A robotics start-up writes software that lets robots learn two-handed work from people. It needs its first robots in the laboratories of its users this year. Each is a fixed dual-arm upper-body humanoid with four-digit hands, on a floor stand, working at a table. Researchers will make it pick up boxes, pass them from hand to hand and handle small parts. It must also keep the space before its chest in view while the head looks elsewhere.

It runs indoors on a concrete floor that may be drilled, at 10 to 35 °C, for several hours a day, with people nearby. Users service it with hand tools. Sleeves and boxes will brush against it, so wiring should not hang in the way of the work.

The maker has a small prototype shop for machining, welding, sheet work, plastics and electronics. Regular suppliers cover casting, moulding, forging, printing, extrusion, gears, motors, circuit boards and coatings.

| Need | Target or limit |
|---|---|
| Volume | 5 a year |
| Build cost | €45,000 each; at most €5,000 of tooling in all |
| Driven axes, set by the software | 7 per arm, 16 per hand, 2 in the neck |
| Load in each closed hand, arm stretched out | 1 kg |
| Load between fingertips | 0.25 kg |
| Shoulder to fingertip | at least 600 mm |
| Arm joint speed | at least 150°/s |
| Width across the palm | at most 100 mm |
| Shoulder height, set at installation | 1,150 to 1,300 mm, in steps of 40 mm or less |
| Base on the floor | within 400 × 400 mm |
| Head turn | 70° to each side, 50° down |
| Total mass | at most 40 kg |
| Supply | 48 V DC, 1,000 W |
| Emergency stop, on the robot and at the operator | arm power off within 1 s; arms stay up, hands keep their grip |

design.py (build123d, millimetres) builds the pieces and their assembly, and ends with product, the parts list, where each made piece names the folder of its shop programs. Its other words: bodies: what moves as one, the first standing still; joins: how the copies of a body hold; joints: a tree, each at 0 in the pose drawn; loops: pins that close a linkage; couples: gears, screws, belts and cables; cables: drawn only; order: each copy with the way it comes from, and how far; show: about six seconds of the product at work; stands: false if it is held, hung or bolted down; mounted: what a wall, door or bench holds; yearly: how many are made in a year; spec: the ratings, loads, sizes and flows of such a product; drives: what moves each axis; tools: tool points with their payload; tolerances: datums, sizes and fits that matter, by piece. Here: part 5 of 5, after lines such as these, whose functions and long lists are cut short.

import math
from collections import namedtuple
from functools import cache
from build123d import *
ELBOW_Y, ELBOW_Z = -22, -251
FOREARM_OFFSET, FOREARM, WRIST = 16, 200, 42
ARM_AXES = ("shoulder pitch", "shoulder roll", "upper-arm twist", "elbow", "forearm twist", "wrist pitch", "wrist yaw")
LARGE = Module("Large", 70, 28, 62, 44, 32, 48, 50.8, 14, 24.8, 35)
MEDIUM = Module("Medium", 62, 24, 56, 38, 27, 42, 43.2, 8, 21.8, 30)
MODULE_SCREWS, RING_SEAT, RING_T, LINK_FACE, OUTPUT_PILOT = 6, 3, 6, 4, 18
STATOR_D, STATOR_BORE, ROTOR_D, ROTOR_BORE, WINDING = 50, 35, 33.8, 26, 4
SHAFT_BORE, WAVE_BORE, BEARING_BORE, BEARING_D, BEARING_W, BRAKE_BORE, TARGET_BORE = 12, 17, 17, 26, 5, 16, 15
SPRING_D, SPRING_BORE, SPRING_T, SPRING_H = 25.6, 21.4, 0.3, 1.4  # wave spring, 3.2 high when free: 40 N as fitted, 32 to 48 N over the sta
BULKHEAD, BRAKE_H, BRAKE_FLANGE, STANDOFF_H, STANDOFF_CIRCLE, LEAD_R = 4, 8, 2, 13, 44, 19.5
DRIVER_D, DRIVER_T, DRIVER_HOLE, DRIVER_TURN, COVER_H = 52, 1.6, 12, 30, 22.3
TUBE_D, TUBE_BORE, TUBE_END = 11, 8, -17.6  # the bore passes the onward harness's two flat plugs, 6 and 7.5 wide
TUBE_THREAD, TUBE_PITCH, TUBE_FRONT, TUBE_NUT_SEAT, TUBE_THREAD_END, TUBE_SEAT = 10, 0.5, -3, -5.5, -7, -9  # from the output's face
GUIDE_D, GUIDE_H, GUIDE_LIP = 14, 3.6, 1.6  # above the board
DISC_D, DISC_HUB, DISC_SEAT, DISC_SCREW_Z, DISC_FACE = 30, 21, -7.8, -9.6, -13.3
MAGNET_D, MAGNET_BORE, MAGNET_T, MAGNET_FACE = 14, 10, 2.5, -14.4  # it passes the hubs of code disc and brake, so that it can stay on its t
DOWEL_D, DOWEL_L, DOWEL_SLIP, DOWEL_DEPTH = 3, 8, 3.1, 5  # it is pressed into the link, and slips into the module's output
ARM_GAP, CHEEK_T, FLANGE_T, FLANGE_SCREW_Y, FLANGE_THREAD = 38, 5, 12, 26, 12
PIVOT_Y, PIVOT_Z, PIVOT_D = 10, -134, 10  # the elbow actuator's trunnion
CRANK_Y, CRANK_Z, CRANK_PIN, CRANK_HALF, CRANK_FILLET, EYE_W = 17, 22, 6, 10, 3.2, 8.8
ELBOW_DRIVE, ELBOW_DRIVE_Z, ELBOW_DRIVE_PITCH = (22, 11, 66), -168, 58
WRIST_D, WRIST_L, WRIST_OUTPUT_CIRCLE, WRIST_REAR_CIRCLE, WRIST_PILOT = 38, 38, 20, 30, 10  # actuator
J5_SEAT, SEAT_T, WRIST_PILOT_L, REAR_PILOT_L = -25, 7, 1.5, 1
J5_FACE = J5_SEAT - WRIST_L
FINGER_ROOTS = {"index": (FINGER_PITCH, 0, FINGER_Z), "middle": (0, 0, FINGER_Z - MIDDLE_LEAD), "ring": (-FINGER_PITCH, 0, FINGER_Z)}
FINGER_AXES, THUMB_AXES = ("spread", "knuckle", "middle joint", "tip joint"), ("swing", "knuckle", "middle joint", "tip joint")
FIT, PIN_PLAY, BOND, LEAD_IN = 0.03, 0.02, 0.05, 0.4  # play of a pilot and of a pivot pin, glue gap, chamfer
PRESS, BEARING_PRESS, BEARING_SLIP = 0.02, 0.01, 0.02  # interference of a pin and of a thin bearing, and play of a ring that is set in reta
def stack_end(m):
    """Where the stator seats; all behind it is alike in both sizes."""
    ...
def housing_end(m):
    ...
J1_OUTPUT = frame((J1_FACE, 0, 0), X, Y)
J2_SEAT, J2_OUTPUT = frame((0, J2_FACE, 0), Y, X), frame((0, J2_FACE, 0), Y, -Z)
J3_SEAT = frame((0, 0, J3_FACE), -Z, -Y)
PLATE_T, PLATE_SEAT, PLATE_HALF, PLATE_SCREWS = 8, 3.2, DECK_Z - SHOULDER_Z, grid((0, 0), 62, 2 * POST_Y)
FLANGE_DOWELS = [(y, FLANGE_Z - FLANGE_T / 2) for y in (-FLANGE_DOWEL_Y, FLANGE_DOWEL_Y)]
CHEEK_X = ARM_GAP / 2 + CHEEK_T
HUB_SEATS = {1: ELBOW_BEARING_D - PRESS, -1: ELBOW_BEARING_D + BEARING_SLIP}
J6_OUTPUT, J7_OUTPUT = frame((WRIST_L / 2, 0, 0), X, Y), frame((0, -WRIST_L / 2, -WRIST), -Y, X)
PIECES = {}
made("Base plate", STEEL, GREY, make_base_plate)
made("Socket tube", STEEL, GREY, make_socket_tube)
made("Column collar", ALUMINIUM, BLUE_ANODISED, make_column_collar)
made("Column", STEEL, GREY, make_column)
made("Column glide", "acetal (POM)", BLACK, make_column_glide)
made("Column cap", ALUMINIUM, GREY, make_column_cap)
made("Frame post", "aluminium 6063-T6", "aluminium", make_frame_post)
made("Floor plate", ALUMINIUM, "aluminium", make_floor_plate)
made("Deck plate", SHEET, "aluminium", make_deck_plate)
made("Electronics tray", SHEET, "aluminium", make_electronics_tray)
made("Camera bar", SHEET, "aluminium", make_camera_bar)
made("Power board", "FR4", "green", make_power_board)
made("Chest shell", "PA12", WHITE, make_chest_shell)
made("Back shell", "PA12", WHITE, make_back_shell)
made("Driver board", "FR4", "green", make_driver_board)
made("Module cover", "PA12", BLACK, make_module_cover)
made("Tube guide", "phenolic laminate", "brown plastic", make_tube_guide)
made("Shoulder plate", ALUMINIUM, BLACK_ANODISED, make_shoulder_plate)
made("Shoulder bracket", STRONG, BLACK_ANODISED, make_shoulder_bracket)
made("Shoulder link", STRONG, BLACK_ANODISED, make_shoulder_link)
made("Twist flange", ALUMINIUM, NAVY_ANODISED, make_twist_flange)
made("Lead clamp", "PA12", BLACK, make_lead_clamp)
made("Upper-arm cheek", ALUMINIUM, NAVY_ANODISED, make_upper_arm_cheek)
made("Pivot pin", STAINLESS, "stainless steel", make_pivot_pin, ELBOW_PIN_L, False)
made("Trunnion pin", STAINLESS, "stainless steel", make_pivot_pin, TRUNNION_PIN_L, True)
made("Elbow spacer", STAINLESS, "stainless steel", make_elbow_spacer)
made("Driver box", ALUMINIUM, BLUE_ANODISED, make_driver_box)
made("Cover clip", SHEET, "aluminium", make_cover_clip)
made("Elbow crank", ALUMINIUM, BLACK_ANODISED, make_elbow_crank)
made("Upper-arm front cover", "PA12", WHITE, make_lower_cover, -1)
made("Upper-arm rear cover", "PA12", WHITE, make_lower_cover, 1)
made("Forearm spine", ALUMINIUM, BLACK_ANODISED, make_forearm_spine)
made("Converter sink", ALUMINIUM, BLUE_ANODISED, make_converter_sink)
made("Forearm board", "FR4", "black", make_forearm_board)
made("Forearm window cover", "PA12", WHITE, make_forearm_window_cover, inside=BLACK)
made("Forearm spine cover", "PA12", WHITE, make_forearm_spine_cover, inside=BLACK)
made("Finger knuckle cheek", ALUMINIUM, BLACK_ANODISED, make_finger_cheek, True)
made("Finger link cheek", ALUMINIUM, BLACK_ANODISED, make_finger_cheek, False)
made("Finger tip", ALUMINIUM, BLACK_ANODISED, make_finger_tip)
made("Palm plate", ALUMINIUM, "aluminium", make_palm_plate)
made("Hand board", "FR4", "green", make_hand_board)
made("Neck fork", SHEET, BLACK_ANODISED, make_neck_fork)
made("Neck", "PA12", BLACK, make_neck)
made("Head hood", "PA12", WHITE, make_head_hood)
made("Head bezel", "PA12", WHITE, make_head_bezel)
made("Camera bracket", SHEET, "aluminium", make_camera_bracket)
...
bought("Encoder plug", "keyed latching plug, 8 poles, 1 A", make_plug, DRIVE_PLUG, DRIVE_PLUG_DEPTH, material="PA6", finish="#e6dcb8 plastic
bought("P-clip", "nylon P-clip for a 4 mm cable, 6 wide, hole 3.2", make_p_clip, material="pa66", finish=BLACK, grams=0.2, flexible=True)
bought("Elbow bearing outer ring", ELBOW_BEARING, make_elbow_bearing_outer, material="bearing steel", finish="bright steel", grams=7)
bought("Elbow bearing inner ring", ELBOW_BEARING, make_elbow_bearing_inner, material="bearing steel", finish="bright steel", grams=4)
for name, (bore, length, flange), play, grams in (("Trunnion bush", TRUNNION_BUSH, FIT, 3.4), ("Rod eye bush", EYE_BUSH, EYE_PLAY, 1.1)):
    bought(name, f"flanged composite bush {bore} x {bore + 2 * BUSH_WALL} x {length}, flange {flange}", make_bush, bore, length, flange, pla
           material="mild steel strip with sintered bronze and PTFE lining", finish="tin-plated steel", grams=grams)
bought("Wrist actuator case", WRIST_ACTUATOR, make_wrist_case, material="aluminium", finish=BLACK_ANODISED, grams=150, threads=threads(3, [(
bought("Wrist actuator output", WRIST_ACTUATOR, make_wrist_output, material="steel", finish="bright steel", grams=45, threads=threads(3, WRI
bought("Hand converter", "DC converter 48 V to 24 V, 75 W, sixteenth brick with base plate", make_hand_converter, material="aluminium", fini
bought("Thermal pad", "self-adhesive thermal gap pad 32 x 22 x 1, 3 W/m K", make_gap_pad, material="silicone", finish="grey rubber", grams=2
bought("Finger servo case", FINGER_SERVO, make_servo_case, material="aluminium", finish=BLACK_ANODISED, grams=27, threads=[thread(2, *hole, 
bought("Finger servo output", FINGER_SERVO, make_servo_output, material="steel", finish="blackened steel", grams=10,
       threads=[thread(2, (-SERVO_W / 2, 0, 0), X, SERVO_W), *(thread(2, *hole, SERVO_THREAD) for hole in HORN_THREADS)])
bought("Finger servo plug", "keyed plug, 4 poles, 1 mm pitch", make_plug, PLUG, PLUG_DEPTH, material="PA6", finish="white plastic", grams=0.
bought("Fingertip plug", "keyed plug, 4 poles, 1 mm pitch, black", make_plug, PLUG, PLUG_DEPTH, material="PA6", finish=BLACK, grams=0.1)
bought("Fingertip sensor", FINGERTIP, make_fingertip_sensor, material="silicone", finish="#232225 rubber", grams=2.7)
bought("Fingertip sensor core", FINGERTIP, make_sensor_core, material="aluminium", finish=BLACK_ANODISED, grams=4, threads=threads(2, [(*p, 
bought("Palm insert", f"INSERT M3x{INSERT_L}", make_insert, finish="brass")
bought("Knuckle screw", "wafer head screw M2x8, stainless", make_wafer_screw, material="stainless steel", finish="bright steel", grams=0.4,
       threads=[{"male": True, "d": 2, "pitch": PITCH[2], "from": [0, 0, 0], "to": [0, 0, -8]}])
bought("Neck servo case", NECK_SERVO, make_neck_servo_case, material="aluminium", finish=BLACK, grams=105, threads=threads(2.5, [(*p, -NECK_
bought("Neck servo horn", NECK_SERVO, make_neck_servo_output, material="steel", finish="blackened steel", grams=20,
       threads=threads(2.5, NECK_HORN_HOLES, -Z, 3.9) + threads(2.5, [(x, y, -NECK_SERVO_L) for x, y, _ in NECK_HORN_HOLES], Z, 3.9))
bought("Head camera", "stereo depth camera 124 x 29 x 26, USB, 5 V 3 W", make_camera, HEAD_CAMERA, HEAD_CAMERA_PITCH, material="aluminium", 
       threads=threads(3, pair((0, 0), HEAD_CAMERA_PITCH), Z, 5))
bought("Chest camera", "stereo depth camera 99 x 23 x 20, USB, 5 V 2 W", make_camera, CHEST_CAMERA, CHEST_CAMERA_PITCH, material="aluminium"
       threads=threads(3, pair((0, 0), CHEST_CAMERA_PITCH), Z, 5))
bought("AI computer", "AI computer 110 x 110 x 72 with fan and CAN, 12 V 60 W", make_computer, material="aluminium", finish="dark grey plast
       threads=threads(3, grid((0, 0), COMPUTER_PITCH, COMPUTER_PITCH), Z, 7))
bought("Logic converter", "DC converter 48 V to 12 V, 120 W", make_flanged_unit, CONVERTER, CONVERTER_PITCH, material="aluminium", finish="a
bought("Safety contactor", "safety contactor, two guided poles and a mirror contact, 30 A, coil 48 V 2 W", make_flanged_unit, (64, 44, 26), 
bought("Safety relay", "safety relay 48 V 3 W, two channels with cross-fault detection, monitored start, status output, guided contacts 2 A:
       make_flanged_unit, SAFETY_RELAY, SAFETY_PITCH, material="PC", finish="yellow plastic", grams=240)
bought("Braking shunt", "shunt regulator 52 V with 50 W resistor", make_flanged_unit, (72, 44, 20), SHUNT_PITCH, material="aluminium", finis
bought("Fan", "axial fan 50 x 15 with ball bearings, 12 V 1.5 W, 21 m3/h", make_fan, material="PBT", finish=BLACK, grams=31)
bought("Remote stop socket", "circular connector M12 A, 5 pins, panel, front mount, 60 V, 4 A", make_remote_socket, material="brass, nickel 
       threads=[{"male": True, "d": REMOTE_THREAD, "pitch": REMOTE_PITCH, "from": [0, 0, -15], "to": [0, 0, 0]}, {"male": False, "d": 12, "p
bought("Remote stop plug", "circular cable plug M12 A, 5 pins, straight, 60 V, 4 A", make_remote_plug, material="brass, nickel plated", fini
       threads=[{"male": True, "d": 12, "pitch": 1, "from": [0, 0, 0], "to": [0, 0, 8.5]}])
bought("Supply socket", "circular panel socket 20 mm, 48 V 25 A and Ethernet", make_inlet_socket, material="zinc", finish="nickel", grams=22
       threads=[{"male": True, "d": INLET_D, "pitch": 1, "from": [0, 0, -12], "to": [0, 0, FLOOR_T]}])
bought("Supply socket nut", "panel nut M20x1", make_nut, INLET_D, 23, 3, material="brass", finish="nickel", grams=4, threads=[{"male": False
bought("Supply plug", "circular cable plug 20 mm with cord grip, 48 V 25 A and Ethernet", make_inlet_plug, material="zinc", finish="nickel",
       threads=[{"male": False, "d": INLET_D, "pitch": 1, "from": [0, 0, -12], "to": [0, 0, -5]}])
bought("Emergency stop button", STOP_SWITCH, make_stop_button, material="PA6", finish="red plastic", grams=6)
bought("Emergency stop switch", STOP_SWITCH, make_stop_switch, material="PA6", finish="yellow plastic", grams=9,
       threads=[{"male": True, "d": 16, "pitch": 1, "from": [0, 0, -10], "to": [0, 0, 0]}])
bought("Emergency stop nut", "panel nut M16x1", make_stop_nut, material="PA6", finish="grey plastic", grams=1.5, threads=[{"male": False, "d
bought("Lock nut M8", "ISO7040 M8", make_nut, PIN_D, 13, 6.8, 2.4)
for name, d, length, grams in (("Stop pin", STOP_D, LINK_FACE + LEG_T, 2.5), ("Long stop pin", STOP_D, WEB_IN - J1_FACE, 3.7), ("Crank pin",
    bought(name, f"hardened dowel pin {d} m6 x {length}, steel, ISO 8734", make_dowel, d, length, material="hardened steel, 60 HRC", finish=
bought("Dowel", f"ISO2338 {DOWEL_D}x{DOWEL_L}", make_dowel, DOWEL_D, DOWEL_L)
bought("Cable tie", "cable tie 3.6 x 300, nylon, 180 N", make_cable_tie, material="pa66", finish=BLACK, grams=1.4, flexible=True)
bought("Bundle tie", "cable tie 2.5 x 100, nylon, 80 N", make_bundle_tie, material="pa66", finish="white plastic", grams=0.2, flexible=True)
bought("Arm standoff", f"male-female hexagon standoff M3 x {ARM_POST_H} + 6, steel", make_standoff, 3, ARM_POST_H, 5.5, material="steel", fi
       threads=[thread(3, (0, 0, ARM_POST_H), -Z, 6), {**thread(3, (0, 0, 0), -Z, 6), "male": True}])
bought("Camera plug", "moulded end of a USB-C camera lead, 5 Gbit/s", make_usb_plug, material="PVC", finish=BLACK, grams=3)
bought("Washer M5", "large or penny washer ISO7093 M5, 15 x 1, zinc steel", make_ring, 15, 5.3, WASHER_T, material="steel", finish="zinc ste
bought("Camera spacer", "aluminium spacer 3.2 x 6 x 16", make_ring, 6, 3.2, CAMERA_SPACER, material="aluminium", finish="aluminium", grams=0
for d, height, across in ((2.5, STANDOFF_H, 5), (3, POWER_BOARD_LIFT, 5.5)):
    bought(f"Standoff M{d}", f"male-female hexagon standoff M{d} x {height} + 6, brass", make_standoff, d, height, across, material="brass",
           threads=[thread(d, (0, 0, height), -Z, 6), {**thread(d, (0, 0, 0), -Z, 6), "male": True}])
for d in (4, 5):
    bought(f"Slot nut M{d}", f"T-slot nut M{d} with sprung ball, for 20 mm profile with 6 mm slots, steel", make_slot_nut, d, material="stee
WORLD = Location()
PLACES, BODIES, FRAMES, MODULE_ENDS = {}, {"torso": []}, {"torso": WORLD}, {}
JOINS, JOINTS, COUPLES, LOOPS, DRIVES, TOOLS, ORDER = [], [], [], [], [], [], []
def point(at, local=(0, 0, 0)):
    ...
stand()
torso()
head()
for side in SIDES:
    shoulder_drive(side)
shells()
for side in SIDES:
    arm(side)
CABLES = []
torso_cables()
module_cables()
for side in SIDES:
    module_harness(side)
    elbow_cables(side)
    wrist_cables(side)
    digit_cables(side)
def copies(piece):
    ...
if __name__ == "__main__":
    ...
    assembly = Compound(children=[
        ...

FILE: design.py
        *copies("Right shoulder front cover"),  # Right shoulder front cover
        *copies("Right shoulder rear cover"),  # Right shoulder rear cover
        *copies("Right wrist bracket"),  # Right wrist bracket
        *copies("Right palm"),  # Right palm
        *copies("Right hand back cover"),  # Right hand back cover
        *copies("Large housing"),  # Large housing
        *copies("Large rotor shaft"),  # Large rotor shaft
        *copies("Large cable tube"),  # Large cable tube
        *copies("Large crossed roller outer ring"),  # Large crossed roller outer ring
        *copies("Large crossed roller inner ring"),  # Large crossed roller inner ring
        *copies("Large flexspline"),  # Large flexspline
        *copies("Large circular spline"),  # Large circular spline
        *copies("Large wave generator"),  # Large wave generator
        *copies("Large motor stator"),  # Large motor stator
        *copies("Large motor windings"),  # Large motor windings
        *copies("Large motor rotor"),  # Large motor rotor
        *copies("Medium housing"),  # Medium housing
        *copies("Medium rotor shaft"),  # Medium rotor shaft
        *copies("Medium cable tube"),  # Medium cable tube
        *copies("Medium crossed roller outer ring"),  # Medium crossed roller outer ring
        *copies("Medium crossed roller inner ring"),  # Medium crossed roller inner ring
        *copies("Medium flexspline"),  # Medium flexspline
        *copies("Medium circular spline"),  # Medium circular spline
        *copies("Medium wave generator"),  # Medium wave generator
        *copies("Medium motor stator"),  # Medium motor stator
        *copies("Medium motor windings"),  # Medium motor windings
        *copies("Medium motor rotor"),  # Medium motor rotor
        *copies("Rotor bearing outer ring"),  # Rotor bearing outer ring
        *copies("Rotor bearing inner ring"),  # Rotor bearing inner ring
        *copies("Brake coil"),  # Brake coil
        *copies("Brake disc"),  # Brake disc
        *copies("Rotor wave spring"),  # Rotor wave spring
        *copies("Rotor encoder ring"),  # Rotor encoder ring
        *copies("Output encoder ring"),  # Output encoder ring
        *copies("Tube nut, thread lock"),  # Tube nut, thread lock
        *copies("Shaft key"),  # Shaft key
        *copies("Elbow actuator case"),  # Elbow actuator case
        *copies("Elbow actuator rod"),  # Elbow actuator rod
        *copies("Elbow servo drive"),  # Elbow servo drive
        *copies("Drive plug"),  # Drive plug
        *copies("Encoder plug"),  # Encoder plug
        *copies("P-clip"),  # P-clip
        *copies("Elbow bearing outer ring"),  # Elbow bearing outer ring
        *copies("Elbow bearing inner ring"),  # Elbow bearing inner ring
        *copies("Trunnion bush"),  # Trunnion bush
        *copies("Rod eye bush"),  # Rod eye bush
        *copies("Wrist actuator case"),  # Wrist actuator case
        *copies("Wrist actuator output"),  # Wrist actuator output
        *copies("Hand converter"),  # Hand converter
        *copies("Thermal pad"),  # Thermal pad
        *copies("Finger servo case"),  # Finger servo case
        *copies("Finger servo output"),  # Finger servo output
        *copies("Finger servo plug"),  # Finger servo plug
        *copies("Fingertip plug"),  # Fingertip plug
        *copies("Fingertip sensor"),  # Fingertip sensor
        *copies("Fingertip sensor core"),  # Fingertip sensor core
        *copies("Palm insert"),  # Palm insert
        *copies("Knuckle screw"),  # Knuckle screw
        *copies("Neck servo case"),  # Neck servo case
        *copies("Neck servo horn"),  # Neck servo horn
        *copies("Head camera"),  # Head camera
        *copies("Chest camera"),  # Chest camera
        *copies("AI computer"),  # AI computer
        *copies("Logic converter"),  # Logic converter
        *copies("Safety contactor"),  # Safety contactor
        *copies("Safety relay"),  # Safety relay
        *copies("Braking shunt"),  # Braking shunt
        *copies("Fan"),  # Fan
        *copies("Remote stop socket"),  # Remote stop socket
        *copies("Remote stop plug"),  # Remote stop plug
        *copies("Supply socket"),  # Supply socket
        *copies("Supply socket nut"),  # Supply socket nut
        *copies("Supply plug"),  # Supply plug
        *copies("Emergency stop button"),  # Emergency stop button
        *copies("Emergency stop switch"),  # Emergency stop switch
        *copies("Emergency stop nut"),  # Emergency stop nut
        *copies("Lock nut M8"),  # Lock nut M8
        *copies("Stop pin"),  # Stop pin
        *copies("Long stop pin"),  # Long stop pin
        *copies("Crank pin"),  # Crank pin
        *copies("Dowel"),  # Dowel
        *copies("Cable tie"),  # Cable tie
        *copies("Bundle tie"),  # Bundle tie
        *copies("Arm standoff"),  # Arm standoff
        *copies("Camera plug"),  # Camera plug
        *copies("Washer M5"),  # Washer M5
        *copies("Camera spacer"),  # Camera spacer
        *copies("Standoff M2.5"),  # Standoff M2.5
        *copies("Standoff M3"),  # Standoff M3
        *copies("Slot nut M4"),  # Slot nut M4
        *copies("Slot nut M5"),  # Slot nut M5
        *copies("Set screw M4x10, thread lock"),  # Set screw M4x10, thread lock
        *copies("Button screw M3x8, thread lock"),  # Button screw M3x8, thread lock
        *copies("Cap screw M8x90, thread lock"),  # Cap screw M8x90, thread lock
        *copies("Set screw M8x8, thread lock"),  # Set screw M8x8, thread lock
        *copies("Button screw M5x10, thread lock"),  # Button screw M5x10, thread lock
        *copies("Cap screw M8x25, thread lock"),  # Cap screw M8x25, thread lock
        *copies("Cap screw M4x22, thread lock"),  # Cap screw M4x22, thread lock
        *copies("Button screw M5x20, thread lock"),  # Button screw M5x20, thread lock
        *copies("Button screw M3x6, thread lock"),  # Button screw M3x6, thread lock
        *copies("Button screw M4x8, thread lock"),  # Button screw M4x8, thread lock
        *copies("Button screw M3x8, nylon patch"),  # Button screw M3x8, nylon patch
        *copies("Cap screw M3x22, thread lock"),  # Cap screw M3x22, thread lock
        *copies("Grommet 14x3"),  # Grommet 14x3
        *copies("Countersunk screw M2.5x8, thread lock"),  # Countersunk screw M2.5x8, thread lock
        *copies("Button screw M5x12, thread lock"),  # Button screw M5x12, thread lock
        *copies("Button screw M2.5x5, thread lock"),  # Button screw M2.5x5, thread lock
        *copies("Cap screw M3x10, thread lock"),  # Cap screw M3x10, thread lock
        *copies("Tapping screw 2.9x9.5"),  # Tapping screw 2.9x9.5
        *copies("Button screw M2.5x8, thread lock"),  # Button screw M2.5x8, thread lock
        *copies("Cap screw M2.5x25, thread lock"),  # Cap screw M2.5x25, thread lock
        *copies("Set screw M2x3, thread lock"),  # Set screw M2x3, thread lock
        *copies("Cap screw M2.5x8, thread lock"),  # Cap screw M2.5x8, thread lock
        *copies("Cap screw M3x35, thread lock"),  # Cap screw M3x35, thread lock
        *copies("Cap screw M5x10, thread lock"),  # Cap screw M5x10, thread lock
        *copies("Button screw M4x12, thread lock"),  # Button screw M4x12, thread lock
        *copies("Grommet 14x12"),  # Grommet 14x12
        *copies("Cap screw M4x16, thread lock"),  # Cap screw M4x16, thread lock
        *copies("Grommet 14x18"),  # Grommet 14x18
        *copies("Cap screw M2.5x20, thread lock"),  # Cap screw M2.5x20, thread lock
        *copies("Cap screw M3x30, thread lock"),  # Cap screw M3x30, thread lock
        *copies("Cap screw M3x12, thread lock"),  # Cap screw M3x12, thread lock
        *copies("Tapping screw 2.2x6.5"),  # Tapping screw 2.2x6.5
        *copies("Button screw M6x14, thread lock"),  # Button screw M6x14, thread lock
        *copies("Cap screw M2x6, thread lock"),  # Cap screw M2x6, thread lock
        *copies("Button screw M3x10, thread lock"),  # Button screw M3x10, thread lock
        *copies("Button screw M2.5x6, thread lock"),  # Button screw M2.5x6, thread lock
        *copies("Countersunk screw M3x10, thread lock"),  # Countersunk screw M3x10, thread lock
        *copies("Countersunk screw M3x8, thread lock"),  # Countersunk screw M3x8, thread lock
        *copies("Countersunk screw M2x5, thread lock"),  # Countersunk screw M2x5, thread lock
        *copies("Countersunk screw M2x6, thread lock"),  # Countersunk screw M2x6, thread lock
        *copies("Tapping screw 2.9x19"),  # Tapping screw 2.9x19
        *copies("Cap screw M3x8, thread lock"),  # Cap screw M3x8, thread lock
    ])


def reach(side, *turns):
    return {f"{SIDES[side].lower()} {axis}": turn for axis, turn in zip(ARM_AXES, turns)}


def grip(side, fingers, thumb):
    """Turns of the three bending joints of each finger, and of the thumb's four."""
    label = SIDES[side].lower()
    return {**{f"{label} {name} {axis}": turn for name in FINGER_ROOTS for axis, turn in zip(FINGER_AXES[1:], fingers)}, **{f"{label} thumb {axis}": turn for axis, turn in zip(THUMB_AXES, thumb)}}


def gaze(yaw, pitch):
    return {"neck yaw": yaw, "neck pitch": pitch}


SHOW = [{"move": {**reach(-1, -7, 3, -3, 27, -3, 4, 1), **grip(-1, (-20, -36, -8), (0, -8, 0, -10)), **gaze(5, 4)}, "seconds": 0.8},
        {"move": {**reach(-1, *[0] * 7), **grip(-1, (4, 2, 2), (0, 8, 4, 5))}, "seconds": 0.8},
        {"move": {**reach(-1, 25, -15, 38, 27, -14, 17, 11), **reach(1, -24, -17, 55, 14, -128, 6, -2), **gaze(-40, -6)}, "seconds": 1.5},
        {"move": {**grip(-1, (-20, -36, -8), (0, -8, 0, -10)), **grip(1, (25, 35, 25), (35, 0, 15, 15))}, "seconds": 0.7},
        {"move": {**reach(-1, -7, 3, -3, 27, -3, 4, 1), **reach(1, -41, -14, -19, 30, -110, -9, -16), **gaze(-88, -22)}, "seconds": 1.2},
        {"move": {**reach(-1, *[0] * 7), **reach(1, *[0] * 7), **grip(-1, [0] * 3, [0] * 4), **grip(1, [0] * 3, [0] * 4), **gaze(0, 0)}, "seconds": 1.2}]

TOLERANCES = {}  # the fits are drawn at the middle of their bands


def toleranced(piece, datums, *features):
    TOLERANCES[piece] = {"general": "ISO 2768-mK", "datums": [list(p) for p in datums], "features": list(features)}


def bore_fit(at, d, size="JS7", **more):
    return {"at": list(at), "d": d, "size": size, **more}


def shaft_fit(d, z, size="js7", at=WORLD, **more):
    return {"at": point(at, (0, d / 2, z)), "size": size, **more}


def face_fit(*at):
    return {"at": list(at), "place": 0.05}


def seat_fit(m, at):
    return bore_fit(point(at, (0, 0, -1.5)), m.pilot + FIT)


def hub_fits(piece, m, at, *more):
    pilot = shaft_fit(OUTPUT_PILOT - FIT, -0.8, at=at)
    toleranced(piece, [point(at, (-11, 0, 0)), pilot["at"]], pilot, bore_fit(point(at, (m.output_circle / 2, 0, 2)), DOWEL_D - PRESS, position=0.04), *more)


for m in (LARGE, MEDIUM):
    end = housing_end(m)
    bearing, nose = end + SPRING_H + BEARING_W / 2, shaft_fit(WAVE_BORE - PIN_PLAY, 3 - m.body, "js6", ra=0.8)
    toleranced(f"{m.name} housing", [(STATOR_D / 2 + 1, 0, -m.body), ((STATOR_D + FIT) / 2, 0, -m.body - 1)], bore_fit((0, 0, -m.body - 1), STATOR_D + FIT, ra=1.6),
               bore_fit((0, 0, bearing), BEARING_D + BEARING_SLIP, "JS6", position=0.03, ra=0.8), face_fit(LEAD_R, 0, end))
    toleranced(f"{m.name} rotor shaft", [(ROTOR_BORE / 2 - 2, 0, -m.body - 3), nose["at"]], nose, shaft_fit(BEARING_BORE + BEARING_PRESS, bearing, "js6", position=0.03, ra=0.8),
               shaft_fit(ROTOR_BORE - FIT, stack_end(m) + 3), shaft_fit(BRAKE_BORE - FIT, end - 3), shaft_fit(TARGET_BORE - FIT, end + DISC_SCREW_Z),
               face_fit(0, BEARING_BORE / 2 + 0.6, bearing + BEARING_W / 2), face_fit(0, TARGET_BORE / 2 + 0.25, end + DISC_SEAT))
    toleranced(f"{m.name} cable tube", [(TUBE_D / 2 - 0.25, 0, TUBE_SEAT), (TUBE_D / 2, 0, TUBE_SEAT - 5)], shaft_fit(MAGNET_BORE - FIT, end + TUBE_END + 1.5, ra=0.8),
               face_fit(TUBE_D / 2 - 0.25, 0, end + MAGNET_FACE + MAGNET_T))
toleranced("Tube guide", [(GUIDE_D / 2 - 0.5, 0, 0), (DRIVER_HOLE / 2 - BOND, 0, -0.5)], bore_fit((0, 0, 0.5), MAGNET_BORE, "JS8"))
toleranced("Shoulder plate", [(PLATE_HALF - 3, 0, -RING_SEAT), (-(LARGE.pilot + FIT) / 2, 0, -1.5)], seat_fit(LARGE, WORLD))
hub_fits("Shoulder bracket", LARGE, J1_OUTPUT, seat_fit(LARGE, J2_SEAT))
hub_fits("Shoulder link", LARGE, J2_OUTPUT, seat_fit(MEDIUM, J3_SEAT))
hub_fits("Twist flange", MEDIUM, J3_SEAT, *(bore_fit((ARM_GAP / 2 - 2, *p), DOWEL_D - PRESS, position=0.04) for p in FLANGE_DOWELS))
toleranced("Upper-arm cheek", [(0, ELBOW_DRIVE_Z, 0), (PIVOT_Y + PIVOT_D / 2, PIVOT_Z, CHEEK_T / 2), (ELBOW_Y + PIVOT_D / 2, ELBOW_Z, CHEEK_T / 2)],
           *(bore_fit((*p, CHEEK_T / 2), PIVOT_D, position=0.03) for p in ((PIVOT_Y, PIVOT_Z), (ELBOW_Y, ELBOW_Z))),
           *(bore_fit((*p, CHEEK_T / 2), DOWEL_SLIP, "H7", position=0.04) for p in FLANGE_DOWELS))

for name, seats in (("Pivot pin", []), ("Trunnion pin", [shaft_fit(PIVOT_D + PRESS, -2, "js6")])):
    shank = shaft_fit(PIVOT_D - PIN_PLAY, -CHEEK_X, "js6", ra=0.8)
    toleranced(name, [(PIVOT_D / 2 + 1, 0, 0), shank["at"]], shank, *seats)
pilot = shaft_fit(WRIST_PILOT - FIT, J5_SEAT - 0.3, at=Pos(0, FOREARM_OFFSET))
toleranced("Elbow crank", [(0, FOREARM_OFFSET + 10, J5_SEAT), pilot["at"]], pilot, bore_fit((CRANK_HALF - 2, CRANK_Y, CRANK_Z), CRANK_PIN - PRESS),
           *(bore_fit((side * (CRANK_HALF + 4), 0, 0), d, ra=1.6) for side, d in HUB_SEATS.items()))
pilot = shaft_fit(WRIST_PILOT - FIT, J5_FACE + 0.5)
toleranced("Forearm spine", [(8, 0, J5_FACE), pilot["at"]], pilot, shaft_fit(WRIST_PILOT - FIT, 0.3 - WRIST_L, at=Pos(0, 0, -FOREARM) * J6_OUTPUT))
for side, name in SIDES.items():
    pilot = shaft_fit(WRIST_PILOT - FIT, -0.5, at=Rot(Z=90 - 90 * side) * J6_OUTPUT)
    toleranced(f"{name} wrist bracket", [(side * WRIST_L / 2, 8, 0), pilot["at"]], pilot, shaft_fit(WRIST_PILOT - FIT, -0.5, at=J7_OUTPUT))

product = {
    "name": "Dual-arm upper-body humanoid robot with dexterous hands",
    "yearly": 5,
    "pieces": {name: entry for name, (_, _, entry) in PIECES.items()},
    "bodies": BODIES,
    "joins": JOINS,
    "joints": JOINTS,  # near some ends of the ranges one link can reach another, as a thumb the fingers or an arm the chest; the controller keeps them apart
    "couples": COUPLES,
    "loops": LOOPS,
    "drives": DRIVES,
    "tools": TOOLS,
    "tolerances": TOLERANCES,
    # 48 V, 20 A: bench supply, sleeved cable (with Ethernet to the computer), plug and socket, power board (20 A fuse, surge clamp).
    # Stop circuit, 48 V, 2 A: the button on the back and the operator's on the remote lead lie in series in both channels of the safety relay. Either channel, or a short between them, opens all its outputs,
    #   each two guided contacts in series. The instant ones break the precharge and the neck's bus, and the computer, which reads the status, brakes the arms; 0.5 s later the delayed ones break the run
    #   line and the contactor's coil. It closes again only on the computer's start pulse, through the contactor's mirror contact. If the computer fails, each drive stops and holds when its bus falls silent.
    # Arms' rail, 48 V: charged through 22 ohm, which the contactor bridges after 0.12 s; 6.3 A fuse and cores of 0.5 mm2 to each arm; the braking shunt clamps it at 52 V. It runs from driver board to
    #   driver board (shoulder pitch, roll, twist) through the modules' hollow shafts, then to the elbow's servo drive and the forearm's twist actuator, and by the forearm and hand boards to wrist pitch and yaw.
    #   A driver board (4.4 A, 7.5 A peak) runs its module's motor, Hall sensors, winding thermistor, brake and both encoders; the servo drive (10 A) runs the elbow actuator with its brake and encoder;
    #   the three wrist actuators carry their own drivers and encoders.
    # Run line, 48 V, 1 A: it alone feeds the brakes and the drives' gate supplies or torque-off inputs. Without it the wrist actuators, which have no brake, short their windings and sink slowly.
    # Held 48 V, 2 A to each arm: from ahead of the contactor, through the same harness, to the forearm board's converter, so that a stop does not open the hand; a finger presses with under 30 N.
    # 24 V, 3 A in each hand: converter, wrist cable, hand board, a socket with a 1 A fuse for each digit's four servos and its fingertip sensor.
    # CAN at 1 Mbit/s: a bus in each arm, with its seven drives and the hand board; that board is the gateway to two buses of its own, with two digits on each. All its transceivers and the driver boards' stand 58 V.
    # 12 V, 10 A: logic converter, fed ahead of the contactor; from the power board to the computer, the fan (0.5 A fuse) and the two neck servos (3 A fuse), which hold the head when their serial bus is broken.
    # 5 V, 1 A: the computer's USB sockets, to the head camera and the chest camera.
    # A cable of several cores, or a twisted pair, is drawn as one, and the plugs on the boards are not drawn
    "cables": CABLES,
    "order": ORDER,
    "show": SHOW,
    "stands": False,
    "mounted": ["Base plate-1"],
    "spec": {"grams": 35000, "volts": 48, "watts": 1000},  # the mass is an estimate: 18 kg of robot and 17 kg of stand
}
